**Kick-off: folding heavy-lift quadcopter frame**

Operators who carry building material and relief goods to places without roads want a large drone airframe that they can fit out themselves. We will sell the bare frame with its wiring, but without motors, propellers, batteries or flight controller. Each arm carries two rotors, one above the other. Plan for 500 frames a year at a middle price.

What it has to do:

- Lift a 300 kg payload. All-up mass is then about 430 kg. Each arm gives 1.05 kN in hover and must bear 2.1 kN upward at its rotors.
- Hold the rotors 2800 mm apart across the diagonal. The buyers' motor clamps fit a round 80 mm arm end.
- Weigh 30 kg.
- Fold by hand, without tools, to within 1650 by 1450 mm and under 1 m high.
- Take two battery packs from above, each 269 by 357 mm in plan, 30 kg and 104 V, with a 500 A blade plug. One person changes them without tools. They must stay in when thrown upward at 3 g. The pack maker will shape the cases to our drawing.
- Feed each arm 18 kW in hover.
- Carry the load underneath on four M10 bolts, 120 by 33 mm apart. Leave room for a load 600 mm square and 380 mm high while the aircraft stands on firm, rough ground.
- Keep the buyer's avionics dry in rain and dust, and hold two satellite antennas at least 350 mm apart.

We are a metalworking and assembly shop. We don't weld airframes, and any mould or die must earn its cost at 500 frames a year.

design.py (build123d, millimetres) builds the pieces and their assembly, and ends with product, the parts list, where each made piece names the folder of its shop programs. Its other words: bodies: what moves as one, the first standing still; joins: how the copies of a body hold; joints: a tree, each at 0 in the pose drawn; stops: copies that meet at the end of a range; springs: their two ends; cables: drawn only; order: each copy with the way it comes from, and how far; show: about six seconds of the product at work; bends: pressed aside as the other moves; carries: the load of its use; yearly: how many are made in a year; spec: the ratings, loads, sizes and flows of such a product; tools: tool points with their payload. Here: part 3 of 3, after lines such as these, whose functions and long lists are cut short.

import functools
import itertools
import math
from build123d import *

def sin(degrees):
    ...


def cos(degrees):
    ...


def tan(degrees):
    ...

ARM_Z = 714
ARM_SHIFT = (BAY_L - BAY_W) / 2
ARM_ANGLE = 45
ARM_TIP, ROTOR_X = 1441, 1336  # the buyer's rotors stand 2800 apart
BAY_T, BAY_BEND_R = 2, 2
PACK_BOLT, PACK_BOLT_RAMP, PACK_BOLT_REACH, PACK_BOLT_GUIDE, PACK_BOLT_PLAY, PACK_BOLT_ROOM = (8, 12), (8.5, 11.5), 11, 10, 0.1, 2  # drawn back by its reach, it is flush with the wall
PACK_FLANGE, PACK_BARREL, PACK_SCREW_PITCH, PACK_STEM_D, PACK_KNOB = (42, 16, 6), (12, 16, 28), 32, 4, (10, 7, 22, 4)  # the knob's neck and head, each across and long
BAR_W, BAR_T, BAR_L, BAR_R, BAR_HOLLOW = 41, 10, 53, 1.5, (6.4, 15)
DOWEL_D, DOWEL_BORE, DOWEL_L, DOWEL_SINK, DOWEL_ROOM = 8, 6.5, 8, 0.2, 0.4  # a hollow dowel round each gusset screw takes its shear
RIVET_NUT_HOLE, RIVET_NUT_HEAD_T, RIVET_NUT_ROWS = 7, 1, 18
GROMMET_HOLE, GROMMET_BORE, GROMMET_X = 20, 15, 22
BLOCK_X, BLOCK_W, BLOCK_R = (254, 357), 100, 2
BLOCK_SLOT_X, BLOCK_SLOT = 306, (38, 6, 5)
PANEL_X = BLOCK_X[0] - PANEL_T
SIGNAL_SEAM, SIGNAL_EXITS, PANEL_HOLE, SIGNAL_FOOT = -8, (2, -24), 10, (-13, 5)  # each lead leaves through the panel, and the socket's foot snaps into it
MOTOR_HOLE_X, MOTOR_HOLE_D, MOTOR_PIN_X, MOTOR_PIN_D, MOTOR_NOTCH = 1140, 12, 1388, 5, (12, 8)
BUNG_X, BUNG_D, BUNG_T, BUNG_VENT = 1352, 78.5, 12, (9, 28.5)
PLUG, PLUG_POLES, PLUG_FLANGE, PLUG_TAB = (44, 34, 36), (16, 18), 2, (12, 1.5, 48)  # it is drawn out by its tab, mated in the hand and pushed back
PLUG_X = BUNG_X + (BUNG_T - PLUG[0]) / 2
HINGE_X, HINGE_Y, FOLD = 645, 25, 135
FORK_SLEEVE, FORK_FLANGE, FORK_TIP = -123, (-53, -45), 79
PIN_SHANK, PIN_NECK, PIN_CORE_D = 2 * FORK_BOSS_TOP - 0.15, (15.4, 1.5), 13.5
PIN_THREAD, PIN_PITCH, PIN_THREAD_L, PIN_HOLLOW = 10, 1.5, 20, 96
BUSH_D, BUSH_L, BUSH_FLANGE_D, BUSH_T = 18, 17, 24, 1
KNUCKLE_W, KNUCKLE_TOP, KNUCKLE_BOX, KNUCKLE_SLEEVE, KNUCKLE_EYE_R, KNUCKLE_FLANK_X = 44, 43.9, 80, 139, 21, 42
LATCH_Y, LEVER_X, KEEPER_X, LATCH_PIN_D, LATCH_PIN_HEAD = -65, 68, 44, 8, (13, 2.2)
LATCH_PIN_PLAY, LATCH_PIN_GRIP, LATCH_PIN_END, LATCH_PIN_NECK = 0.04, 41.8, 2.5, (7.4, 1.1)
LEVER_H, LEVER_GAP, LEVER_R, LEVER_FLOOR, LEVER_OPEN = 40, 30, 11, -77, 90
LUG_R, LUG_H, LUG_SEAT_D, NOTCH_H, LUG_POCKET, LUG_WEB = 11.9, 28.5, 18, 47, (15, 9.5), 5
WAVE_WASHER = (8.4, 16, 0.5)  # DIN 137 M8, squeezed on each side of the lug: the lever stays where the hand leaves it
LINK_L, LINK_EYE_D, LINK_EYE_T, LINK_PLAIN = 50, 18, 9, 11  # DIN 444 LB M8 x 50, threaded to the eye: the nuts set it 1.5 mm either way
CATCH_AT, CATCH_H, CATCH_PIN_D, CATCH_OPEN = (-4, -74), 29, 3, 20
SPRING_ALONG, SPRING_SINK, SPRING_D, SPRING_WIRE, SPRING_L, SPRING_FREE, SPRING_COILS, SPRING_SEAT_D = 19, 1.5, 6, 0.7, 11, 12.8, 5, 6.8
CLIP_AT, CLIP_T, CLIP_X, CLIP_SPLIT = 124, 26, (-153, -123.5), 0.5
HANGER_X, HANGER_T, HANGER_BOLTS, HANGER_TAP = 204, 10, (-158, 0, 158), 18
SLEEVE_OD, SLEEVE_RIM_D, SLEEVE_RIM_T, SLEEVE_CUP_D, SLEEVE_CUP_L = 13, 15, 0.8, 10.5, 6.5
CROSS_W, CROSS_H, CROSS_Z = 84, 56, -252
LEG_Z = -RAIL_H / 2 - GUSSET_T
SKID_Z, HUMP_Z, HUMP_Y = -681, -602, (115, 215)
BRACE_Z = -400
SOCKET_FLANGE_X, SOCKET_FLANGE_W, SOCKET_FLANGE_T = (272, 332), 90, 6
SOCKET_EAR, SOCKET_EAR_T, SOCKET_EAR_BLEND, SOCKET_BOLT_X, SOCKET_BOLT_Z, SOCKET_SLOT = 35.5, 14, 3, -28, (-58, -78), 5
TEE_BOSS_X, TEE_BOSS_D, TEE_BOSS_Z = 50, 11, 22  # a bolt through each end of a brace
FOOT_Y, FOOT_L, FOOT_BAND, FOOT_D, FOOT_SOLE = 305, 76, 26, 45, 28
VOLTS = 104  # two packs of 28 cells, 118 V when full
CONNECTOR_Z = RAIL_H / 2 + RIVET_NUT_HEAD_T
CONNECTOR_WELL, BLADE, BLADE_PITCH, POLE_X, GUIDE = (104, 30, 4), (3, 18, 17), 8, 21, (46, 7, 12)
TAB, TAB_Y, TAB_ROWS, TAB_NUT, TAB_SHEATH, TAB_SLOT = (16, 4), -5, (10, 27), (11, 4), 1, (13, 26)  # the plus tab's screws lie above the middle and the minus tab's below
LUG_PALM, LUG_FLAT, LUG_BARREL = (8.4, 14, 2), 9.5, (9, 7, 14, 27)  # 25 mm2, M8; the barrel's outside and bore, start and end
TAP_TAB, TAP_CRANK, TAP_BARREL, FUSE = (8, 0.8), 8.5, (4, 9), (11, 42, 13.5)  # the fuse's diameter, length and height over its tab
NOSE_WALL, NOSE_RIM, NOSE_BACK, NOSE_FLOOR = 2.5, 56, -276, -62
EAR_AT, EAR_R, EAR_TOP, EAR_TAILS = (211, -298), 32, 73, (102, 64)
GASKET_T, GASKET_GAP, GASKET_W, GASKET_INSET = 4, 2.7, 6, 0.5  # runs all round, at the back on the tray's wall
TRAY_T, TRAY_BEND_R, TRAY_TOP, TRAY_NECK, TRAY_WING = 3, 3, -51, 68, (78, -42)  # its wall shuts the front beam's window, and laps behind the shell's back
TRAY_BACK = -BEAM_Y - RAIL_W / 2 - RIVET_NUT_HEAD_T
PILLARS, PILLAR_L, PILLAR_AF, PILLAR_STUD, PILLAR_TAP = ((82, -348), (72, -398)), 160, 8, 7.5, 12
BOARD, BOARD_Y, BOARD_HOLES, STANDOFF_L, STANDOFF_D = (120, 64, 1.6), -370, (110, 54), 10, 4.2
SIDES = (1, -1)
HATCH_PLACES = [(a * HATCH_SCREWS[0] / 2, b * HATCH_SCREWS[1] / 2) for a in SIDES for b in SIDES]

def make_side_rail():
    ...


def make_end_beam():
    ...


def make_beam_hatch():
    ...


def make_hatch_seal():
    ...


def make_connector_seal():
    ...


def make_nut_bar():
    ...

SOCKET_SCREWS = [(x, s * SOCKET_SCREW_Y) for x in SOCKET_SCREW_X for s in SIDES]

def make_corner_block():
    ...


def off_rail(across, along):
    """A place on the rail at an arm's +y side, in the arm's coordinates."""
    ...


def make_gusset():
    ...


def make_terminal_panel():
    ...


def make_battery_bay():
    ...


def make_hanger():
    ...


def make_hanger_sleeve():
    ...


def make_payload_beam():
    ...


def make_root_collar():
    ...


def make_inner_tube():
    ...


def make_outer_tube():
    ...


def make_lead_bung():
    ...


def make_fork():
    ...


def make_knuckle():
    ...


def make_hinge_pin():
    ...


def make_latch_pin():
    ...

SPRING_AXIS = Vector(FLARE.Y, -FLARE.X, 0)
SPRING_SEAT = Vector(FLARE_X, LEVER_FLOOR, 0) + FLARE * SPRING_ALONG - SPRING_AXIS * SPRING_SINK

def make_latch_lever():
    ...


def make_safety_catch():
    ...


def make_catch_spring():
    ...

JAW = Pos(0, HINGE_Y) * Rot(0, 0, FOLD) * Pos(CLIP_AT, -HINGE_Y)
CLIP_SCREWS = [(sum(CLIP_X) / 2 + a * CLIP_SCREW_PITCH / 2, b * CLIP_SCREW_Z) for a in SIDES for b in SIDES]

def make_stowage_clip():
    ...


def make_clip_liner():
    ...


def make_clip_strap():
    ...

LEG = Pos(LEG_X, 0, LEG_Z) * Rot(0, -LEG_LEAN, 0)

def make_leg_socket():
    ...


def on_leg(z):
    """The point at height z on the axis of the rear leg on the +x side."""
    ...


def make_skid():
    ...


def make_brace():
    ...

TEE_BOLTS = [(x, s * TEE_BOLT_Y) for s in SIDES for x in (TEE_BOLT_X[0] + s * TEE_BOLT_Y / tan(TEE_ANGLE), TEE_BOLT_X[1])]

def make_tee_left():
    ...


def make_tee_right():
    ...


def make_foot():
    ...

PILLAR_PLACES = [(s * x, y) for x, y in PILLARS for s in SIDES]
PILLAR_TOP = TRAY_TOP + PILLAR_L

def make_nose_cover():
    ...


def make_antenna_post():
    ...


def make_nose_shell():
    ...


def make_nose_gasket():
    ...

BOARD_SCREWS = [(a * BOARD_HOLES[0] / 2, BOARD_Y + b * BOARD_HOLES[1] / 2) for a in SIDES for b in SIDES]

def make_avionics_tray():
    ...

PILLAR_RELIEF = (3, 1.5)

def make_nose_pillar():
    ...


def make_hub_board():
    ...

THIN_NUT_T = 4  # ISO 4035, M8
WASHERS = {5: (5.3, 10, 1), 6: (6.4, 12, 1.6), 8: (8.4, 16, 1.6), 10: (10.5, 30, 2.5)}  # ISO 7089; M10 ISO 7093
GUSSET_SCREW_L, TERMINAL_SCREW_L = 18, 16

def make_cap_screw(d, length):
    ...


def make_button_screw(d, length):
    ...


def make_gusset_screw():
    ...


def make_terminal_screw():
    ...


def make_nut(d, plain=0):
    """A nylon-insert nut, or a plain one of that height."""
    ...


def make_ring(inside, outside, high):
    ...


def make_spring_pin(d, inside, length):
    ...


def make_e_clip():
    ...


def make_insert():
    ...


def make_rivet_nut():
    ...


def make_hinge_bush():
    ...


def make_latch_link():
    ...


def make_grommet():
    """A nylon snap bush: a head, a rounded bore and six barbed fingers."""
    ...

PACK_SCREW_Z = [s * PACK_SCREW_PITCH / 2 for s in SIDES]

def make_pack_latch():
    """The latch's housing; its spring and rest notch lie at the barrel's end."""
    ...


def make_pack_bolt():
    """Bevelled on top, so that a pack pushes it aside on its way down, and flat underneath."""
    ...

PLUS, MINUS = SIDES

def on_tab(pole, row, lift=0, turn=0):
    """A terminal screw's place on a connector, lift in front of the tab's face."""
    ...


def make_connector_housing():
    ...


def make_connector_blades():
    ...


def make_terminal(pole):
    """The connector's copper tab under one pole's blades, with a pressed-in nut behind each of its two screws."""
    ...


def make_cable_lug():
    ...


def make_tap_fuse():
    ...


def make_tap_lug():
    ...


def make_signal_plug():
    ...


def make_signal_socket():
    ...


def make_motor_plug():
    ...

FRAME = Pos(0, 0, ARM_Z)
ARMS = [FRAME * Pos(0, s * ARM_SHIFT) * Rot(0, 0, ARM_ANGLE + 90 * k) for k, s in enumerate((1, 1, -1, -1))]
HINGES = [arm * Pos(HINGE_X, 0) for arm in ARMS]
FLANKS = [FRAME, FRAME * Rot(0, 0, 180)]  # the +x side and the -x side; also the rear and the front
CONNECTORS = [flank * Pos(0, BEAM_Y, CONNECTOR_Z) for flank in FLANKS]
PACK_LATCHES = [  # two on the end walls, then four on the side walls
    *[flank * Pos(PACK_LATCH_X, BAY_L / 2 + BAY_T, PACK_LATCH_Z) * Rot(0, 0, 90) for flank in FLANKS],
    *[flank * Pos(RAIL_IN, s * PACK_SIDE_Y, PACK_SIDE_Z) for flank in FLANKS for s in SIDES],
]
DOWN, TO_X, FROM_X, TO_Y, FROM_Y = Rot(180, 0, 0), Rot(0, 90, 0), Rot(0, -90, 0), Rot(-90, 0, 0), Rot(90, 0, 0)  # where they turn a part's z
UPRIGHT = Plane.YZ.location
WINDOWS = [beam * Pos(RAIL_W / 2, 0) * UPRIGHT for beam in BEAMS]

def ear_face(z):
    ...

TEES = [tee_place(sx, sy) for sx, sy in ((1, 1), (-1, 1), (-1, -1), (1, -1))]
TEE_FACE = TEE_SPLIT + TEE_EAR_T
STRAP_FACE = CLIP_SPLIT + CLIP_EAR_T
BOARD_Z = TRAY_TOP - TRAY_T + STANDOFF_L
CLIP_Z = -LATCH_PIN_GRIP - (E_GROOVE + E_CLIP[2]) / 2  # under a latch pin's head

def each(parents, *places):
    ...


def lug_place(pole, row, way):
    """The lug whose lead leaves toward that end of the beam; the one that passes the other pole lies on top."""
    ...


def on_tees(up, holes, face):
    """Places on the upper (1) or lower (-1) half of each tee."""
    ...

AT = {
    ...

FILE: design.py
    "Keeper clip": each(HINGES, Pos(KEEPER_X, LATCH_Y, LATCH_PIN_GRIP / 2 + CLIP_Z) * Rot(0, 0, 90)),
    "Lever friction washer": each(HINGES, *[Pos(LEVER_X, LATCH_Y) * side * Pos(0, 0, LUG_H / 2) for side in (Pos(), DOWN)]),
    "Latch lever": HINGES,
    "Lever pin": each(HINGES, Pos(LEVER_X, LATCH_Y, LEVER_H / 2)),
    "Lever washer": each(HINGES, Pos(LEVER_X, LATCH_Y, -LEVER_H / 2) * DOWN),
    "Lever clip": each(HINGES, Pos(LEVER_X, LATCH_Y, LEVER_H / 2 + CLIP_Z) * Rot(0, 0, 90)),
    "Safety catch": HINGES,
    "Catch pin": each(HINGES, Pos(*CATCH_AT, -LEVER_H / 2)),
    "Catch spring": each(HINGES, Plane(SPRING_SEAT, z_dir=SPRING_AXIS).location),
    "Stowage clip": each(HINGES, JAW),
    "Clip liner": each(HINGES, JAW),
    "Clip strap": each(HINGES, Pos(sum(CLIP_X) / 2, 0) * FROM_Y),
    "Clip screw": each(HINGES, *[Pos(x, -STRAP_FACE, z) * FROM_Y for x, z in CLIP_SCREWS]),
    "Clip nut": each(HINGES, *[Pos(x, STRAP_FACE, z) * TO_Y for x, z in CLIP_SCREWS]),
    "Lead bung": each(ARMS, Pos(BUNG_X, 0) * UPRIGHT),
    "Motor plug": each(ARMS, Pos(PLUG_X, 0) * UPRIGHT),
    "Leg socket": each(ARMS, LEG),
    "Socket screw": each(ARMS, *[Pos(x, y, LEG_Z - SOCKET_FLANGE_T) * DOWN for x, y in SOCKET_SCREWS]),
    "Leg bolt": each(ARMS, *[LEG * Pos(SOCKET_BOLT_X, -ear_face(z), z) * FROM_Y for z in SOCKET_BOLT_Z]),
    "Leg nut": each(ARMS, *[LEG * Pos(SOCKET_BOLT_X, ear_face(z), z) * TO_Y for z in SOCKET_BOLT_Z]),
    "Skid": FLANKS,
    "Foot": each(FLANKS, *[Pos(on_leg(SKID_Z).X, s * FOOT_Y, SKID_Z) * Rot(0, 0, 90) for s in SIDES]),
    "Brace": each(FLANKS, Pos(0, on_leg(BRACE_Z).Y, BRACE_Z)),
    "Tee left": TEES,
    "Tee right": TEES,
    "Tee bolt": on_tees(1, TEE_BOLTS, TEE_FACE),
    "Tee nut": on_tees(-1, TEE_BOLTS, TEE_FACE),
    "Brace washer": [place for up in SIDES for place in on_tees(up, [(TEE_BOSS_X, 0)], TEE_BOSS_Z)],
    "Brace bolt": on_tees(1, [(TEE_BOSS_X, 0)], TEE_BOSS_Z + WASHERS[5][2]),
    "Brace nut": on_tees(-1, [(TEE_BOSS_X, 0)], TEE_BOSS_Z + WASHERS[5][2]),
    "Avionics tray": [FRAME],
    "Tray screw": [WINDOWS[1] * Pos(*at, RIVET_NUT_HEAD_T + TRAY_T) for at in HATCH_PLACES],
    "Grommet": [WINDOWS[1] * Pos(s * GROMMET_X, 0, RIVET_NUT_HEAD_T + TRAY_T) for s in SIDES],
    "Board standoff": [FRAME * Pos(x, y, TRAY_TOP - TRAY_T) for x, y in BOARD_SCREWS],
    "Hub board": [FRAME * Pos(0, BOARD_Y, BOARD_Z)],
    "Board screw": [FRAME * Pos(x, y, BOARD_Z + BOARD[2]) for x, y in BOARD_SCREWS],
    "Nose cover": [FRAME],
    "Antenna post": [FRAME * Pos(s * EAR_AT[0], EAR_AT[1], EAR_TOP) for s in SIDES],
    "Cover insert": [FRAME * Pos(x, y, PILLAR_TOP) * DOWN for x, y in PILLAR_PLACES],
    "Nose pillar": [FRAME * Pos(x, y, TRAY_TOP) for x, y in PILLAR_PLACES],
    "Nose gasket": [FRAME * Pos(0, 0, NOSE_RIM - GASKET_T)],
    "Nose shell": [FRAME],
    "Nose screw": [FRAME * Pos(x, y, NOSE_FLOOR) * DOWN for x, y in PILLAR_PLACES],
}


def placed(name, piece):
    return [place * piece for place in AT[name]]


if __name__ == "__main__":
    assembly = Compound(children=[
        *placed("Side rail", make_side_rail()),  # Side rail
        *placed("End beam", make_end_beam()),  # End beam
        *placed("Nut bar", make_nut_bar()),  # Nut bar
        *placed("Bar screw", make_button_screw(5, 12)),  # Bar screw
        *placed("Bay screw", make_button_screw(5, 12)),  # Bay screw
        *placed("Corner block", make_corner_block()),  # Corner block
        *placed("Gusset", make_gusset()),  # Gusset
        *placed("Gusset dowel", make_spring_pin(DOWEL_D, DOWEL_BORE, DOWEL_L)),  # Gusset dowel
        *placed("Gusset screw", make_gusset_screw()),  # Gusset screw
        *placed("Corner bolt", make_gusset_screw()),  # Corner bolt
        *placed("Terminal panel", make_terminal_panel()),  # Terminal panel
        *placed("Panel screw", make_button_screw(4, 10)),  # Panel screw
        *placed("Signal socket", make_signal_socket()),  # Signal socket
        *placed("Signal plug", make_signal_plug()),  # Signal plug
        *placed("Battery bay", make_battery_bay()),  # Battery bay
        *placed("Pack latch", make_pack_latch()),  # Pack latch
        *placed("Pack bolt", make_pack_bolt()),  # Pack bolt
        *placed("Pack latch screw", make_button_screw(4, 8)),  # Pack latch screw
        *placed("Connector seal", make_connector_seal()),  # Connector seal
        *placed("Connector housing", make_connector_housing()),  # Connector housing
        *placed("Connector blades", make_connector_blades()),  # Connector blades
        *placed("Plus terminal", make_terminal(PLUS)),  # Plus terminal
        *placed("Minus terminal", make_terminal(MINUS)),  # Minus terminal
        *placed("Connector screw", make_cap_screw(5, 20)),  # Connector screw
        *placed("Cable lug", make_cable_lug()),  # Cable lug
        *placed("Tap fuse", make_tap_fuse()),  # Tap fuse
        *placed("Tap lug", make_tap_lug()),  # Tap lug
        *placed("Terminal screw", make_terminal_screw()),  # Terminal screw
        *placed("Rivet nut", make_rivet_nut()),  # Rivet nut
        *placed("Hatch seal", make_hatch_seal()),  # Hatch seal
        *placed("Beam hatch", make_beam_hatch()),  # Beam hatch
        *placed("Hatch screw", make_button_screw(5, 16)),  # Hatch screw
        *placed("Hanger", make_hanger()),  # Hanger
        *placed("Hanger sleeve", make_hanger_sleeve()),  # Hanger sleeve
        *placed("Hanger bolt", make_cap_screw(6, 110)),  # Hanger bolt
        *placed("Payload beam", make_payload_beam()),  # Payload beam
        *placed("Beam screw", make_cap_screw(6, 25)),  # Beam screw
        *placed("Root collar", make_root_collar()),  # Root collar
        *placed("Collar screw", make_cap_screw(6, 16)),  # Collar screw
        *placed("Inner tube", make_inner_tube()),  # Inner tube
        *placed("Outer tube", make_outer_tube()),  # Outer tube
        *placed("Fork", make_fork()),  # Fork
        *placed("Knuckle", make_knuckle()),  # Knuckle
        *placed("Tube screw", make_button_screw(6, 10)),  # Tube screw
        *placed("Hinge bush", make_hinge_bush()),  # Hinge bush
        *placed("Hinge pin", make_hinge_pin()),  # Hinge pin
        *placed("Hinge washer", make_ring(*WASHERS[PIN_THREAD])),  # Hinge washer
        *placed("Hinge screw", make_button_screw(PIN_THREAD, 16)),  # Hinge screw
        *placed("Latch link", make_latch_link()),  # Latch link
        *placed("Link nut", make_nut(8)),  # Link nut
        *placed("Link jam nut", make_nut(8, THIN_NUT_T)),  # Link jam nut
        *placed("Keeper pin", make_latch_pin()),  # Keeper pin
        *placed("Keeper clip", make_e_clip()),  # Keeper clip
        *placed("Lever friction washer", make_ring(*WAVE_WASHER)),  # Lever friction washer
        *placed("Latch lever", make_latch_lever()),  # Latch lever
        *placed("Lever pin", make_latch_pin()),  # Lever pin
        *placed("Lever washer", make_ring(*WASHERS[LATCH_PIN_D])),  # Lever washer
        *placed("Lever clip", make_e_clip()),  # Lever clip
        *placed("Safety catch", make_safety_catch()),  # Safety catch
        *placed("Catch pin", make_spring_pin(CATCH_PIN_D, 0.6 * CATCH_PIN_D, LEVER_H)),  # Catch pin
        *placed("Catch spring", make_catch_spring()),  # Catch spring
        *placed("Stowage clip", make_stowage_clip()),  # Stowage clip
        *placed("Clip liner", make_clip_liner()),  # Clip liner
        *placed("Clip strap", make_clip_strap()),  # Clip strap
        *placed("Clip screw", make_cap_screw(4, 16)),  # Clip screw
        *placed("Clip nut", make_nut(4)),  # Clip nut
        *placed("Lead bung", make_lead_bung()),  # Lead bung
        *placed("Motor plug", make_motor_plug()),  # Motor plug
        *placed("Leg socket", make_leg_socket()),  # Leg socket
        *placed("Socket screw", make_cap_screw(6, 20)),  # Socket screw
        *placed("Leg bolt", make_cap_screw(6, 25)),  # Leg bolt
        *placed("Leg nut", make_nut(6)),  # Leg nut
        *placed("Skid", make_skid()),  # Skid
        *placed("Foot", make_foot()),  # Foot
        *placed("Brace", make_brace()),  # Brace
        *placed("Tee left", make_tee_left()),  # Tee left
        *placed("Tee right", make_tee_right()),  # Tee right
        *placed("Tee bolt", make_cap_screw(5, 16)),  # Tee bolt
        *placed("Tee nut", make_nut(5)),  # Tee nut
        *placed("Brace washer", make_ring(*WASHERS[5])),  # Brace washer
        *placed("Brace bolt", make_cap_screw(5, 55)),  # Brace bolt
        *placed("Brace nut", make_nut(5)),  # Brace nut
        *placed("Avionics tray", make_avionics_tray()),  # Avionics tray
        *placed("Tray screw", make_button_screw(5, 16)),  # Tray screw
        *placed("Grommet", make_grommet()),  # Grommet
        *placed("Board standoff", make_ring(3, STANDOFF_D, STANDOFF_L)),  # Board standoff
        *placed("Hub board", make_hub_board()),  # Hub board
        *placed("Board screw", make_button_screw(3, 6)),  # Board screw
        *placed("Nose cover", make_nose_cover()),  # Nose cover
        *placed("Antenna post", make_antenna_post()),  # Antenna post
        *placed("Cover insert", make_insert()),  # Cover insert
        *placed("Nose pillar", make_nose_pillar()),  # Nose pillar
        *placed("Nose gasket", make_nose_gasket()),  # Nose gasket
        *placed("Nose shell", make_nose_shell()),  # Nose shell
        *placed("Nose screw", make_button_screw(4, 20)),  # Nose screw
    ])


# ---------------------------------------------------------------- the product


def copies(name, share=0, shares=1):
    """The names of a piece's copies, or of one of several equal shares of them."""
    count = len(AT[name]) // shares
    return [f"{name}-{share * count + k + 1}" for k in range(count)]


def of_arm(k, *names):
    return [copy for name in names for copy in copies(name, k, len(ARMS))]


def point(place, *at):
    return [round(v, 3) for v in (place * Pos(*at)).position]


def heading(place, *way):
    return [round(v, 4) + 0.0 for v in ((place * Pos(*way)).position - place.position).normalized()]


def put(chosen, travel, way=(0, 0, 1)):
    """Steps that bring copies in from a direction in their own coordinates."""
    steps = {}
    for copy in copies(chosen) if isinstance(chosen, str) else chosen:
        name, _, number = copy.rpartition("-")
        steps.setdefault(tuple(heading(AT[name][int(number) - 1], *way)), []).append(copy)
    return [{"put": names, "from": list(source), "travel": travel} for source, names in steps.items()]


def put_round(name, *moves):
    """Steps that bring copies in by several moves, given in their own coordinates; those above the arms come from above."""
    places = zip(copies(name), AT[name])
    return [{"put": [copy], "path": [*[[round(v * length, 3) for v in heading(place, 0, 0, 1)] for length in moves[:-1]], [0, 0, math.copysign(moves[-1], place.position.Z - ARM_Z)]]} for copy, place in places]


def group(name, steps, source, travel):
    return [{"group": name, "steps": steps}, {"put": ["@" + name], "from": list(source), "travel": travel}]


def pairs(first, second, how):
    """Joins each copy of the first piece to its share's copy of the second."""
    many, few = copies(first), copies(second)
    return [[copy, few[k * len(few) // len(many)], how] for k, copy in enumerate(many)]


def made(name, material, finish, **more):
    return {name: {"folder": name.lower().replace(" ", "_"), "material": material, "finish": finish, **more}}


def bought(what, *names, finish="stainless steel", **more):
    return {name: {"bought": what, "finish": finish, **more} for name in names}


def thread(male, d, pitch, start, end):
    return [{"male": male, "d": d, "pitch": pitch, "from": list(start), "to": list(end)}]


def tab_threads(pole):
    return [entry for row in TAB_ROWS for entry in thread(False, 8, 1.25, point(on_tab(pole, row), 0, 0, 0), point(on_tab(pole, row), 0, 0, -TAB[1] - TAB_NUT[1]))]


def arm_steps(k):
    own = lambda *names: of_arm(k, *names)
    out, back, side = (1, 0, 0), (-1, 0, 0), (0, -1, 0)
    outer = [
        {"put": own("Knuckle")},
        *put(own("Hinge bush"), 20),
        *put(own("Outer tube"), 110, out),
        *put(own("Tube screw")[1:], 20),
    ]
    steps = [
        {"put": own("Fork")},
        *put(own("Inner tube"), 90, back),
        *put(own("Tube screw")[:1], 20),
        *put(own("Root collar"), 130, back),
        *put(own("Link jam nut"), 60),
        *put(own("Latch link"), 100, out),
        *put(own("Link nut"), 40),
        *group(f"outer arm {k + 1}", outer, heading(ARMS[k], *out), 120),
        *put(own("Hinge pin"), 140),
        *put(own("Hinge washer"), 25),
        *put(own("Hinge screw"), 25),
        *put(own("Lever friction washer"), 10),
        *put(own("Latch lever"), 50, side),
        *put(own("Lever pin"), 50),
        *put(own("Lever washer"), 10),
        *put(own("Lever clip"), 15, back),
        *put(own("Keeper pin"), 50),
        *put(own("Keeper clip"), 15, back),
        *put(own("Catch spring"), 4),
        *put(own("Safety catch"), 40, back),
        *put(own("Catch pin"), 50),
    ]
    plug = [{"put": own("Lead bung")}, *put(own("Motor plug"), 50)]
    return [*group(f"arm {k + 1}", steps, heading(ARMS[k], *out), 110), *group(f"plug {k + 1}", plug, heading(ARMS[k], *out), ARM_TIP - PLUG_X + 10)]


def connector_steps(end):
    own = lambda *names: [copy for name in names for copy in copies(name, end, 2)]
    moves = lambda place: [[length * v for v in heading(place, *way)] for length, way in ((10, (0, 0, 1)), (10, IN), (40, (0, 0, 1)))]
    return [
        *put(own("Connector seal"), 10),
        {"put": own("Connector housing", "Connector blades", "Plus terminal", "Minus terminal"), "from": [0, 0, 1], "travel": 100},
        *put(own("Connector screw"), 40),
        *[{"put": [lug], "path": moves(place)} for lug, place in zip(copies("Cable lug"), AT["Cable lug"]) if lug in own("Cable lug")],
        *put(own("Tap fuse", "Tap lug"), 40),
        *put(own("Terminal screw"), 45),
        *put(own("Hatch seal"), 10),
    ]


def skid_steps(k):
    arms = [(0, 3), (1, 2)][k]
    own = lambda name: [copy for arm in arms for copy in of_arm(arm, name)]
    skid = f"Skid-{k + 1}"
    steps = [{"put": [skid]}, *[{"put": [foot], "along": skid} for foot in copies("Foot", k, 2)], *put(own("Leg socket"), 90), *put(own("Leg bolt"), 35), *put(own("Leg nut"), 20)]
    return group(f"skid {k + 1}", steps, (0, 0, -1), 60)


def tee_steps(upper):
    halves = [(name, s, k) for name, s in (("Tee left", 1), ("Tee right", -1)) for k, tee in enumerate(TEES) if (s * Plane(tee).z_dir.Z > 0) == upper]
    return [step for name, s, k in halves for step in put([f"{name}-{k + 1}"], 40, (0, 0, s))]


def cable(d, finish, *stations):
    """stations: (body, place, point, direction), the last two in that place's coordinates."""
    return {"d": d, "finish": finish, "through": [[body, point(place, *at), heading(place, *way)] for body, place, at, way in stations]}


LEAD_D, TAP_D, SIGNAL_D = 9, 3, 4
BEAM_SIDE = (1, -1, 1, -1)  # the side of each corner on which its end beam lies
COLOURS = {PLUS: "red rubber", MINUS: "black rubber"}
POWER_LEVELS, SIGNAL_LEVEL, TAP_LEVEL = dict(zip(TAB_ROWS, (5, 15))), 24, 28  # heights in the rails and corners
POWER_BEND, SIGNAL_BEND, THIN_BEND, TAP_BEND = 33, 12, 28, 11
POWER_LANE, INNER_LANE, OUTER_LANE = 202, 193, 218  # from the bay's middle; the hangers' sleeves stand between the last two
BEAM_RUN = 95  # from a beam's middle to where the leads have reached their levels
SOCKET_LANE = (BLOCK_X[0] + SIGNAL_BEND) * cos(ARM_ANGLE) + SIGNAL_BEND
HINGE_PASS, SPARE_X, SPARE_R, SPARE_TURNS = 10, (HINGE_X + KNUCKLE_BOX + 25, MOTOR_HOLE_X), 28, 3
HUB_Y, HUB_SIGNALS, HUB_TAPS = 22, (38, -38, -21, 21), (7, -7)  # on the hub board: the sockets of arms 1 to 4, and of the rear and the front pack
OUT, IN = (1, 0, 0), (-1, 0, 0)


def in_member(k, side, across, along, z, way=1):
    """A station in the rail or beam on that side of corner k, heading into the corner (1) or out of it (-1)."""
    x, y = off_rail(across, along)
    return "frame", ARMS[k], (x, side * y, z), (way, -side * way, 0)


def round_corner(k, side, lane, bend, z):
    """In at one side of a corner and out at the other."""
    apex = lane / cos(ARM_ANGLE) - bend * (1 / cos(ARM_ANGLE) - 1)
    return [in_member(k, side, lane, lane - bend, z), ("frame", ARMS[k], (apex, 0, z), (0, -side, 0)), in_member(k, -side, lane, lane - bend, z, -1)]


def along_rail(near, lane, z_near, z_far):
    """Past the hangers' sleeves to the corner at the rail's other end."""
    far, sleeve = 3 - near, HANGER_BOLTS[-1] - ARM_SHIFT + SLEEVE_OD
    return [in_member(near, -BEAM_SIDE[near], lane, sleeve, z_near, -1), in_member(far, -BEAM_SIDE[far], lane, sleeve, z_far)]


def down_arm(k, y, z):
    """Past the hinge's pin, and through a loose coil that is the spare length, to the motor plug."""
    arm, r, steps = f"arm {k + 1}", math.hypot(y, z), 4 * SPARE_TURNS

    def coil(n):
        swell = 1 + (SPARE_R / r - 1) * sin(180 * n / steps) ** 2
        return Vector(SPARE_X[0] + (SPARE_X[1] - SPARE_X[0]) * n / steps, swell * y, swell * z).rotate(Axis.X, 90 * n)

    return [
        ("frame", HINGES[k], (FORK_SLEEVE, y, z), OUT),
        ("frame", HINGES[k], (FORK_FLANGE[1], y - HINGE_PASS, z), OUT),
        (arm, HINGES[k], (BUSH_D / 2, y - HINGE_PASS, z), OUT),
        (arm, HINGES[k], (KNUCKLE_BOX, y, z), OUT),
        *[(arm, ARMS[k], tuple(coil(n)), tuple(coil(n + 0.1) - coil(n - 0.1))) for n in range(1, steps)],
        (arm, ARMS[k], (MOTOR_HOLE_X + 30, y, z), OUT),
        (arm, ARMS[k], (PLUG_X, y, z), OUT),
    ]


def power_leads():
    """Each lug's lead runs unbroken to one pole of a motor plug: that of the nearer arm, or on along the rail to the farther one."""
    for end, way, pole, row in itertools.product((0, 1), SIDES, SIDES, TAB_ROWS):
        k, z = 2 * end + (way < 0), pole * POWER_LEVELS[row]
        side = BEAM_SIDE[k]
        stations = [("frame", CONNECTORS[end] * lug_place(pole, row, way), (LUG_BARREL[3], 0, LUG_BARREL[0] / 2), OUT)]
        if way == pole:
            stations.append(("frame", CONNECTORS[end] * lug_place(pole, row, way), (LUG_BARREL[3] + 2 * POLE_X, 0, LUG_BARREL[0] / 2), OUT))
        stations.append(in_member(k, side, POWER_LANE, BEAM_RUN, z))
        if row == TAB_ROWS[end]:
            stations += [*round_corner(k, side, POWER_LANE, POWER_BEND, z), *along_rail(k, OUTER_LANE, z, z)]
            k = 3 - k
            side = -BEAM_SIDE[k]
        y = side * PLUG_POLES[0] / 2
        stations += [in_member(k, side, POWER_LANE, POWER_LANE - POWER_BEND, z), ("frame", ARMS[k], (BLOCK_SLOT_X, y, z), OUT), *down_arm(k, y, pole * PLUG_POLES[1] / 2)]
        yield cable(LEAD_D, COLOURS[pole], *stations)


def from_hub(x, through, z):
    """From a plug on the hub board through the grommet on its side into the front beam."""
    return [("frame", FRAME, (x, BOARD_Y + HUB_Y, BOARD_Z + BOARD[2] + 9), (0, 0, 1)), ("frame", FRAME, (math.copysign(GROMMET_X + through, x), TRAY_BACK - TRAY_T, z), (0, 1, 0))]


def signal_leads():
    """From the hub board to each corner's socket, and from the plug in it to the motor plug."""
    for k, x in enumerate(HUB_SIGNALS):
        front = max(k, 3 - k)
        side, up = BEAM_SIDE[front], 1 if k != front else -1
        stations = [*from_hub(x, 3, 2.3 * up), in_member(front, side, OUTER_LANE, GROMMET_X + 3 + SIGNAL_BEND + 2, 2.3 * up), in_member(front, side, OUTER_LANE - 4, BEAM_RUN, up * SIGNAL_LEVEL)]
        if k != front:
            stations += [*round_corner(front, side, INNER_LANE, THIN_BEND, SIGNAL_LEVEL), *along_rail(front, INNER_LANE, SIGNAL_LEVEL, SIGNAL_EXITS[1])]
            side = -BEAM_SIDE[k]
        z = SIGNAL_EXITS[1]
        stations += [in_member(k, side, SOCKET_LANE, SOCKET_LANE - SIGNAL_BEND * tan(1.5 * ARM_ANGLE), z), ("frame", ARMS[k], (BLOCK_X[0] + SIGNAL_BEND, side * SIGNAL_BEND, z), (0, -side, 0)), ("frame", ARMS[k], (BLOCK_X[0], 0, z), IN)]
        yield cable(SIGNAL_D, "grey rubber", *stations)
        rising = [("frame", ARMS[k], (PANEL_X + n * SIGNAL_BEND, 0, SIGNAL_EXITS[0] + n * SIGNAL_BEND), way) for n, way in enumerate((OUT, (0, 0, 1), OUT))]
        yield cable(SIGNAL_D, "grey rubber", *rising, *down_arm(k, 0, PLUG_POLES[1] / 2 + SIGNAL_D))

def tap_leads():
    """From each pack's fuse and minus lug to the hub board; the rear pack's come along the +x rail."""
    for (end, x), pole in itertools.product(enumerate(HUB_TAPS), SIDES):
        fuse, fuse_end, z = AT["Tap fuse"][end], TAP_CRANK + FUSE[1], TAP_LEVEL
        stations = from_hub(x - math.copysign(2.5, x) * pole, -2.5, 2.2 * pole)
        if end == 0:
            aside = -pole * (TAP_D + 0.4) / 2
            inner, outer = INNER_LANE + 0.5 + aside, OUTER_LANE + aside
            stations += [in_member(3, BEAM_SIDE[3], outer - 1, 2 * GROMMET_X - 6, z / 2 + 2 * pole), in_member(3, BEAM_SIDE[3], outer - 4, BEAM_RUN, z)]
            stations += [*round_corner(3, BEAM_SIDE[3], inner, THIN_BEND + aside, z), *along_rail(3, inner, z, z), *round_corner(0, -BEAM_SIDE[0], inner, THIN_BEND + aside, z)]
            stations.append(in_member(0, BEAM_SIDE[0], outer, BEAM_RUN, z, -1))
        elif pole == PLUS:
            stations += [("frame", fuse, (fuse_end, 2 * TAP_BEND, FUSE[2] - 1.5), (8, -1, 0)), ("frame", fuse, (fuse_end + TAP_BEND, TAP_BEND, FUSE[2]), (0, -1, 0))]
        if pole == PLUS:
            stations.append(("frame", fuse, (fuse_end, 0, FUSE[2]), IN))
        else:
            if end == 0:
                stations.append(("frame", CONNECTORS[end], (POLE_X + TAP_BEND, TAP_BARREL[1] + TAP_BEND - 1, -CONNECTOR_Z), IN))
            stations.append(("frame", AT["Tap lug"][end], (TAP_CRANK + TAP_BARREL[0] / 2, 0, TAP_BARREL[1]), (0, 0, -1)))
        yield cable(TAP_D, COLOURS[pole], *stations)


def arm_joints(k):
    n, hinge, up = k + 1, HINGES[k], [0, 0, 1]
    freed = {f"catch {n}": CATCH_OPEN}
    return [
        {"name": f"fold {n}", "type": "hinge", "on": "frame", "moves": f"arm {n}", "at": point(hinge, 0, HINGE_Y), "axis": up, "range": [0, FOLD], "after": {**freed, f"latch {n}": LEVER_OPEN}, "holds_by": of_arm(k, "Latch lever", "Keeper pin")},
        {"name": f"latch {n}", "type": "hinge", "on": f"arm {n}", "moves": f"lever {n}", "at": point(hinge, LEVER_X, LATCH_Y), "axis": up, "range": [0, LEVER_OPEN], "after": freed, "holds_by": of_arm(k, "Lever friction washer", "Latch lever")[1:]},
        {"name": f"catch {n}", "type": "hinge", "on": f"lever {n}", "moves": f"trigger {n}", "at": point(hinge, *CATCH_AT), "axis": up, "range": [0, CATCH_OPEN]},
    ]


def arm_stops(k):
    ends = [("fold", 0, "Knuckle", "Fork"), ("fold", FOLD, "Knuckle", "Fork"), ("latch", 0, "Latch lever", "Keeper pin"), ("latch", LEVER_OPEN, "Latch lever", "Knuckle"), ("catch", 0, "Safety catch", "Latch lever"), ("catch", CATCH_OPEN, "Safety catch", "Latch lever")]
    return [{"joint": f"{joint} {k + 1}", "at": at, "between": of_arm(k, a, b)} for joint, at, a, b in ends]


def pack_joint(k):
    latch = PACK_LATCHES[k]
    return {"name": f"pack latch {k + 1}", "type": "slide", "on": "frame", "moves": f"pack bolt {k + 1}", "at": point(latch, 0, 0), "axis": heading(latch, *OUT), "range": [0, PACK_BOLT_REACH], "holds_by": pack_unit(k)}


def pack_unit(k):
    return [f"Pack bolt-{k + 1}", f"Pack latch-{k + 1}"]


def both_packs(seconds, drawn):
    return {"move": {f"pack latch {k + 1}": drawn for k in range(len(PACK_LATCHES))}, "seconds": seconds}


def all_arms(seconds, **values):
    return {"move": {f"{joint} {k + 1}": value for joint, value in values.items() for k in range(4)}, "seconds": seconds}


GREY, DARK, POWDERED, BLACK, WHITE = "#4a4a50 anodised aluminium", "#2e2e31 anodised aluminium", "#2e2e31 paint", "#242426 plastic", "#e9e9ee plastic"
AL, STRONG_AL, SHEET, DIE_CAST, NYLON = "aluminium 6061-T6", "aluminium 7075-T6", "aluminium 5052-H32", "aluminium A380", "PA6-GF30"
CAST_AL = "aluminium A356"  # poured in gravity dies, and delivered solution treated and aged to T6
CONNECTOR_UNIT = "battery blade connector 500 A 150 V, panel half, with sheathed M8 tabs"
SIGNAL_UNIT = "sealed 4-pole signal plug and snap-in panel socket, 5 A 50 V"
PACK_LATCH_UNIT = "flange-mounted spring latch, bevelled 8 x 12 bolt, travel 11, 10 to 25 N, pull knob with rest position, side load 1200 N"
SEMS = "socket cap screw DIN 912 M6 x 18 with captive washer, A4-80"
GUSSETS = copies("Gusset")

product = {
    "name": "Heavy-lift folding quadcopter frame",
    "yearly": 500,
    "pieces": {
        **made("Side rail", AL, GREY),
        **made("End beam", AL, GREY),
        **made("Nut bar", AL, "aluminium"),
        **made("Corner block", AL, DARK),
        **made("Gusset", STRONG_AL, GREY),
        **made("Terminal panel", "phenolic laminate", BLACK),
        **made("Beam hatch", SHEET, GREY),
        **made("Hatch seal", "foam", "black foam"),  # closed-cell EPDM, self-adhesive, as are the next and the nose's gasket
        **made("Connector seal", "foam", "black foam"),
        **made("Battery bay", SHEET, DARK),
        **made("Hanger", AL, GREY),
        **made("Hanger sleeve", AL, "#6c6c72 anodised aluminium"),
        **made("Payload beam", AL, DARK),
        **made("Root collar", DIE_CAST, POWDERED),
        **made("Fork", CAST_AL, POWDERED),
        **made("Knuckle", CAST_AL, POWDERED),
        **made("Hinge pin", "stainless steel 420", "stainless steel", threads=thread(False, PIN_THREAD, PIN_PITCH, (0, 0, -PIN_SHANK), (0, 0, PIN_THREAD_L - PIN_SHANK))),
        **made("Latch lever", STRONG_AL, DARK),
        **made("Lever pin", "stainless steel 420", "stainless steel", folder="latch_pin"),
        **made("Keeper pin", "stainless steel 420", "stainless steel", folder="latch_pin"),
        **made("Safety catch", AL, "#c4161c anodised aluminium"),
        **made("Catch spring", "stainless steel 304", "stainless steel"),
        **made("Stowage clip", NYLON, BLACK),
        **made("Clip liner", "rubber EPDM", "black rubber"),
        **made("Clip strap", NYLON, BLACK),
        **made("Lead bung", "foam", "black foam"),
        **made("Leg socket", DIE_CAST, POWDERED),
        **made("Skid", AL, DARK),
        **made("Brace", AL, DARK),
        **made("Foot", "rubber EPDM", "black rubber"),
        **made("Tee left", NYLON, BLACK),
        **made("Tee right", NYLON, BLACK),
        **made("Avionics tray", SHEET, DARK),
        **made("Hub board", "FR4", "green"),
        **made("Nose cover", "ASA", WHITE),
        **made("Antenna post", "ASA", WHITE),
        **made("Nose shell", "ASA", WHITE),
        **made("Nose pillar", AL, "aluminium", threads=thread(True, 4, 0.7, (0, 0, PILLAR_L + PILLAR_STUD), (0, 0, PILLAR_L + PILLAR_RELIEF[1]))),
        **made("Nose gasket", "foam", "#c8c8cc foam"),
        **bought("roll-wrapped carbon fibre tube 80 x 76 x 326, 0/45 lay-up, ground to 80 +0/-0.1, drilled", "Inner tube", finish="#2f2f31 plastic", material="carbon fibre", grams=247),
        **bought("roll-wrapped carbon fibre tube 80 x 76 x 748, 0/45 lay-up, ground to 80 +0/-0.1, drilled", "Outer tube", finish="#2f2f31 plastic", material="carbon fibre", grams=567),
        # Bright screws are A4-80, black ones 10.9. Each has a lock nut, or threadlocker in its tapped hole (a nylon patch near plastics), which joins doesn't list
        **bought("ISO7380 M5x12", "Bar screw", "Bay screw"),
        **bought("ISO7380 M5x16", "Tray screw", "Hatch screw"),
        **bought(SEMS, "Gusset screw", "Corner bolt", material="stainless steel 316", grams=7.4, threads=thread(True, 6, 1, (0, 0, WASHERS[6][2] - GUSSET_SCREW_L), (0, 0, 0))),
        **bought("button head screw ISO 7380 M8 x 16 with captive conical washer, A4-80", "Terminal screw", material="stainless steel 316", grams=11.4, threads=thread(True, 8, 1.25, (0, 0, WASHERS[8][2] - TERMINAL_SCREW_L), (0, 0, 0))),
        **bought("ISO4762 M5x16", "Tee bolt"),
        **bought("ISO4762 M5x20", "Connector screw", finish="blackened steel"),
        **bought("ISO4762 M5x55", "Brace bolt"),
        **bought("ISO4762 M6x110", "Hanger bolt"),
        **bought("ISO4762 M6x25", "Beam screw", "Leg bolt"),
        **bought("ISO4762 M6x20", "Socket screw"),
        **bought("ISO4762 M6x16", "Collar screw", finish="blackened steel"),
        **bought("ISO4762 M4x16", "Clip screw", finish="blackened steel"),
        **bought("ISO7380 M10x16", "Hinge screw"),
        **bought("ISO7380 M6x10", "Tube screw"),
        **bought("ISO7380 M4x10", "Panel screw", finish="blackened steel"),
        **bought("ISO7380 M4x8", "Pack latch screw", finish="blackened steel"),
        **bought("ISO7380 M4x20", "Nose screw"),
        **bought("ISO7380 M3x6", "Board screw"),
        **bought("ISO10511 M4", "Clip nut", finish="blackened steel"),
        **bought("ISO7040 M5", "Tee nut", "Brace nut"),
        **bought("ISO7040 M6", "Leg nut"),
        **bought("ISO7040 M8", "Link nut"),
        **bought("ISO4035 M8", "Link jam nut"),
        **bought("ISO7089 M5", "Brace washer"),
        **bought("ISO7089 M8", "Lever washer"),
        **bought("DIN137 M8", "Lever friction washer"),
        **bought("large washer ISO7093 M10, 30 x 2.5, A4", "Hinge washer", material="stainless steel 316", grams=12.2),
        **bought("DIN6799 6", "Lever clip", "Keeper clip"),
        **bought("slotted spring pin ISO 13337 8 x 8, light duty, stainless", "Gusset dowel", material="stainless spring steel 301", grams=0.97, flexible=True),
        **bought("slotted spring pin ISO 8752 3 x 40, heavy duty, stainless", "Catch pin", material="stainless spring steel 301", grams=1.33, flexible=True),
        **bought("INSERT M4x8", "Cover insert", finish="brass"),
        **bought("STANDOFF M3x10", "Board standoff"),
        **bought("swing bolt DIN 444 LB M8 x 50, threaded to the eye, A4", "Latch link", material="stainless steel 316", grams=30, threads=thread(True, 8, 1.25, (-LINK_L, 0, 0), (-LINK_PLAIN, 0, 0))),
        **bought("flanged composite bush 16 x 18 x 17, flange 24", "Hinge bush", finish="tin-plated steel", material="mild steel strip with sintered bronze and PTFE lining", grams=8.29),
        **bought("blind rivet nut M5, flat head, sheet 0.5-3, steel", "Rivet nut", finish="zinc steel", material="zinc steel", grams=1.96, threads=thread(False, 5, 0.8, (0, 0, -6.5), (0, 0, -12))),
        **bought("open snap bush for a 20 mm hole, bore 15, panel to 3.2", "Grommet", finish="black plastic", material="pa66", grams=1),
        **bought("bare ring terminal 25 mm2, M8", "Cable lug", finish="tin", material="copper, tinned", grams=6.6),  # heat-shrink covers its barrel
        **bought("angled ring terminal 1.5 mm2, M8", "Tap lug", finish="tin", material="copper, tinned", grams=1.6),
        **bought("cartridge fuse 5 A 250 V DC, breaks 20 kA, sleeved, with an M8 tab and a lead", "Tap fuse", finish="#d8d8d0 plastic", material="ceramic", grams=11),
        **bought(CONNECTOR_UNIT, "Connector housing", finish=BLACK, material=NYLON, grams=200),
        **bought(CONNECTOR_UNIT, "Connector blades", finish="brass", material="copper", grams=66),
        **bought(CONNECTOR_UNIT, "Plus terminal", finish="tin", material="copper", grams=55, threads=tab_threads(PLUS)),
        **bought(CONNECTOR_UNIT, "Minus terminal", finish="tin", material="copper", grams=76, threads=tab_threads(MINUS)),
        **bought(PACK_LATCH_UNIT, "Pack latch", finish=DARK, material=AL, grams=16, threads=[entry for z in PACK_SCREW_Z for entry in thread(False, 4, 0.7, (0, 0, z), (PACK_FLANGE[2], 0, z))]),
        **bought(PACK_LATCH_UNIT, "Pack bolt", finish="blackened steel", material="stainless steel 420, hardened, with a pa6 knob", grams=20),
        **bought(SIGNAL_UNIT, "Signal plug", finish="#c4161c plastic", material="PA6", grams=5),
        **bought(SIGNAL_UNIT, "Signal socket", finish="#8a7a2a plastic", material="PA6", grams=4),
        **bought("motor lead plug, 4 poles 250 A 150 V and 4 signal pins, with pull tab", "Motor plug", finish=BLACK, material="PA6", grams=65),
    },
    "bodies": {
        "frame": ["Side rail-1"],
        **{f"arm {k + 1}": [*of_arm(k, "Knuckle", "Outer tube", "Hinge bush", "Lever friction washer", "Lead bung", "Motor plug"), of_arm(k, "Tube screw")[1]] for k in range(4)},
        **{f"lever {k + 1}": of_arm(k, "Latch lever", "Lever pin", "Lever washer", "Lever clip", "Catch pin", "Catch spring") for k in range(4)},
        **{f"trigger {k + 1}": of_arm(k, "Safety catch") for k in range(4)},
        **{f"pack bolt {k + 1}": copies("Pack bolt", k, len(PACK_LATCHES)) for k in range(len(PACK_LATCHES))},
    },
    "joins": [
        *pairs("Gusset dowel", "Gusset", "press"),
        *pairs("Rivet nut", "End beam", "crimp"),
        *pairs("Connector seal", "End beam", "glue"),
        *pairs("Hatch seal", "End beam", "glue"),
        *pairs("Grommet", "Avionics tray", "snap"),
        *[join for name in ("Connector blades", "Plus terminal", "Minus terminal") for join in pairs(name, "Connector housing", "press")],  # they come as one unit
        *pairs("Signal socket", "Terminal panel", "snap"),
        *pairs("Signal plug", "Signal socket", "snap"),
        *pairs("Inner tube", "Fork", "glue"),  # epoxy, which also keeps the carbon off the aluminium
        *pairs("Inner tube", "Root collar", "glue"),
        *pairs("Inner tube", "Corner block", "glue"),
        *pairs("Outer tube", "Knuckle", "glue"),
        *pairs("Hinge bush", "Knuckle", "press"),
        *pairs("Keeper pin", "Latch link", "glue"),  # retaining compound
        *pairs("Catch pin", "Latch lever", "press"),
        *pairs("Clip liner", "Stowage clip", "glue"),
        *pairs("Lead bung", "Outer tube", "press"),
        *pairs("Motor plug", "Lead bung", "press"),
        *[[socket, f"Skid-{skid}", "clamp"] for socket, skid in zip(copies("Leg socket"), (1, 2, 2, 1))],  # tees and clips are clamped too, by their bolts
        *pairs("Foot", "Skid", "press"),  # stretched on
        *pairs("Board standoff", "Avionics tray", "press"),
        *pairs("Antenna post", "Nose cover", "glue"),
        *pairs("Cover insert", "Nose cover", "press"),  # set hot, the boss melts into its knurl
        *pairs("Nose gasket", "Nose cover", "glue"),
    ],
    "joints": [*[joint for k in range(4) for joint in arm_joints(k)], *[pack_joint(k) for k in range(len(PACK_LATCHES))]],
    "stops": [*[stop for k in range(4) for stop in arm_stops(k)], *[{"joint": f"pack latch {k + 1}", "at": at, "between": pack_unit(k)} for k in range(len(PACK_LATCHES)) for at in (0, PACK_BOLT_REACH)]],
    "bends": [of_arm(k, "Clip liner", "Knuckle") for k in range(4)],
    "springs": [{"copy": f"Catch spring-{k + 1}", "from": [f"lever {k + 1}", point(hinge, SPRING_SEAT)], "to": [f"trigger {k + 1}", point(hinge, SPRING_SEAT + SPRING_AXIS * SPRING_L)]} for k, hinge in enumerate(HINGES)],
    # Supply: two 28-cell packs (104 V, 118 V full; the buyer's, each with its own fuse, precharge and switch), each on a bus of its own, so an empty connector's blades are dead.
    # The front pack feeds the upper rotor of every arm and the rear pack the lower one, each rotor by its own pair of 25 mm2 silicone leads and 250 A plug poles:
    # 87 A in hover, and 248 A for the seconds of twice the hover thrust. A pack's 500 A connector carries 350 A in hover; above 1.27 times that thrust it is on its short-time rating.
    # The hub board takes a tap from each pack, fused at 5 A on the plus tab, through a 20 A 200 V diode; their minus leads are its common ground, and the buyer's rotor drives have isolated inputs.
    # A four-core lead (two commands, telemetry, ground) runs from the board by each corner's socket to its motor plug; the board's outlets wait for the buyer's avionics.
    # The frame is sold without motors, sensors or stop switch. The harness is laid with the frame, and each arm slides on over its leads and plug
    # The leads are sleeved at the rails' ends and through the hinge, where the fold takes up 100 mm of the coil in the outer tube
    "cables": [*power_leads(), *signal_leads(), *tap_leads()],
    "order": [
        {"put": GUSSETS[1::2]},
        *put("Side rail", 120),
        *put("End beam", 120),
        *[step for s in SIDES for step in put([bar for k, bar in enumerate(copies("Nut bar")) if SIDES[k // 2 % 2] * SIDES[k % 2] == s], BAR_L + 12, (0, s, 0))],
        *put("Bar screw", 20),
        *put("Rivet nut", 20),
        *put("Corner block", 120),
        *put(GUSSETS[::2], 20),
        *put("Gusset dowel", 15),
        *put("Gusset screw", 25),
        *put("Corner bolt", 25),
        *put("Terminal panel", 30, (0, 0, -1)),
        *put("Panel screw", 20),
        *[step for k in range(4) for step in put(of_arm(k, "Signal socket", "Signal plug"), 30, IN)],
        *connector_steps(0),
        *connector_steps(1),
        *put("Beam hatch", 20),
        *put("Hatch screw", 25),
        *[step for k in range(4) for step in arm_steps(k)],
        *put_round("Collar screw", 26, 40),
        *[step for k in range(4) for step in group(f"clip {k + 1}", [{"put": of_arm(k, "Stowage clip")}, *put(of_arm(k, "Clip liner"), 30, (1, 0, 0))], heading(ARMS[k], 0, 1, 0), 60)],
        *put("Clip strap", 60),
        *put("Clip screw", 25),
        *put_round("Clip nut", 8, 40),
        *put("Battery bay", 120, (0, 0, -1)),
        *put("Bay screw", 20),
        *[step for k in range(2) for step in put(pack_unit(k), 20, OUT)],
        *put(copies("Pack latch screw", 0, 3), 15),
        *group("carrier", [{"put": ["Payload beam-1"]}, *put("Hanger", 20), *put("Beam screw", 35)], (0, 0, -1), 130),
        *put("Hanger sleeve", 110),
        *put("Hanger bolt", 120),
        *[step for k in range(2, len(PACK_LATCHES)) for step in put(pack_unit(k), 45, OUT)],  # the carrier couldn't rise past these
        *put(copies("Pack latch screw")[4:], 15),
        *group("tray", [{"put": ["Avionics tray-1"]}, *put("Board standoff", 15, (0, 0, -1)), *put("Hub board", 20), *put("Board screw", 15), *put("Grommet", 10)], (0, -1, 0), 60),
        *put("Tray screw", 25),
        *group("cover", [{"put": ["Nose cover-1"]}, *put("Antenna post", 15), *put("Cover insert", 70), *put("Nose pillar", 70, (0, 0, -1)), *put("Nose gasket", 120, (0, 0, -1))], (0, 0, 1), 180),
        *put("Nose shell", 130, (0, 0, -1)),
        *put("Nose screw", 30),
        *skid_steps(0),
        *skid_steps(1),
        *put("Socket screw", 25),
        *tee_steps(False),
        *[{"put": [brace], "from": heading(tee, 0, 0, Plane(tee).z_dir.Z), "travel": 40} for brace, tee in zip(copies("Brace"), TEES[::2])],
        *tee_steps(True),
        *put("Tee bolt", 25),
        *put("Tee nut", 15),
        *put("Brace washer", 10),
        *put("Brace bolt", 65),
        *put("Brace nut", 20),
    ],
    "show": [
        both_packs(0.3, PACK_BOLT_REACH),
        all_arms(0.3, catch=CATCH_OPEN),
        all_arms(0.6, latch=LEVER_OPEN),
        all_arms(2.2, fold=FOLD),
        all_arms(2.2, fold=0),
        all_arms(0.6, latch=0),
        all_arms(0.3, catch=0),
        both_packs(0.3, 0),
    ],
    "tools": [{"on": "Payload beam-1", "at": point(FRAME, 0, 0, CROSS_Z - CROSS_H / 2), "payload_kg": 300}],
    "carries": [{"on": ["Payload beam-1"], "newtons": 2940}, {"on": ["Battery bay-1"], "newtons": 600}],  # the payload; two packs of 30 kg
    "spec": {
        "size": [2094, 2274, 876],
        "grams": 30000,
        "volts": VOLTS,
        "loads": [
            {"on": "Outer tube-1", "newtons": 2100, "way": [0, 0, 1], "at": point(ARMS[0], ROTOR_X, 0)},  # twice the hover thrust
            {"joint": "latch 1", "newtons": 150},  # a hand
            {"on": "Pack bolt-1", "newtons": 900, "way": [0, 0, 1], "at": point(PACK_LATCHES[0], -BAY_T - PACK_BOLT_REACH / 2, 0, -PACK_BOLT[1] / 2)},  # a pack thrown upward at 3 g
        ],
    },
}
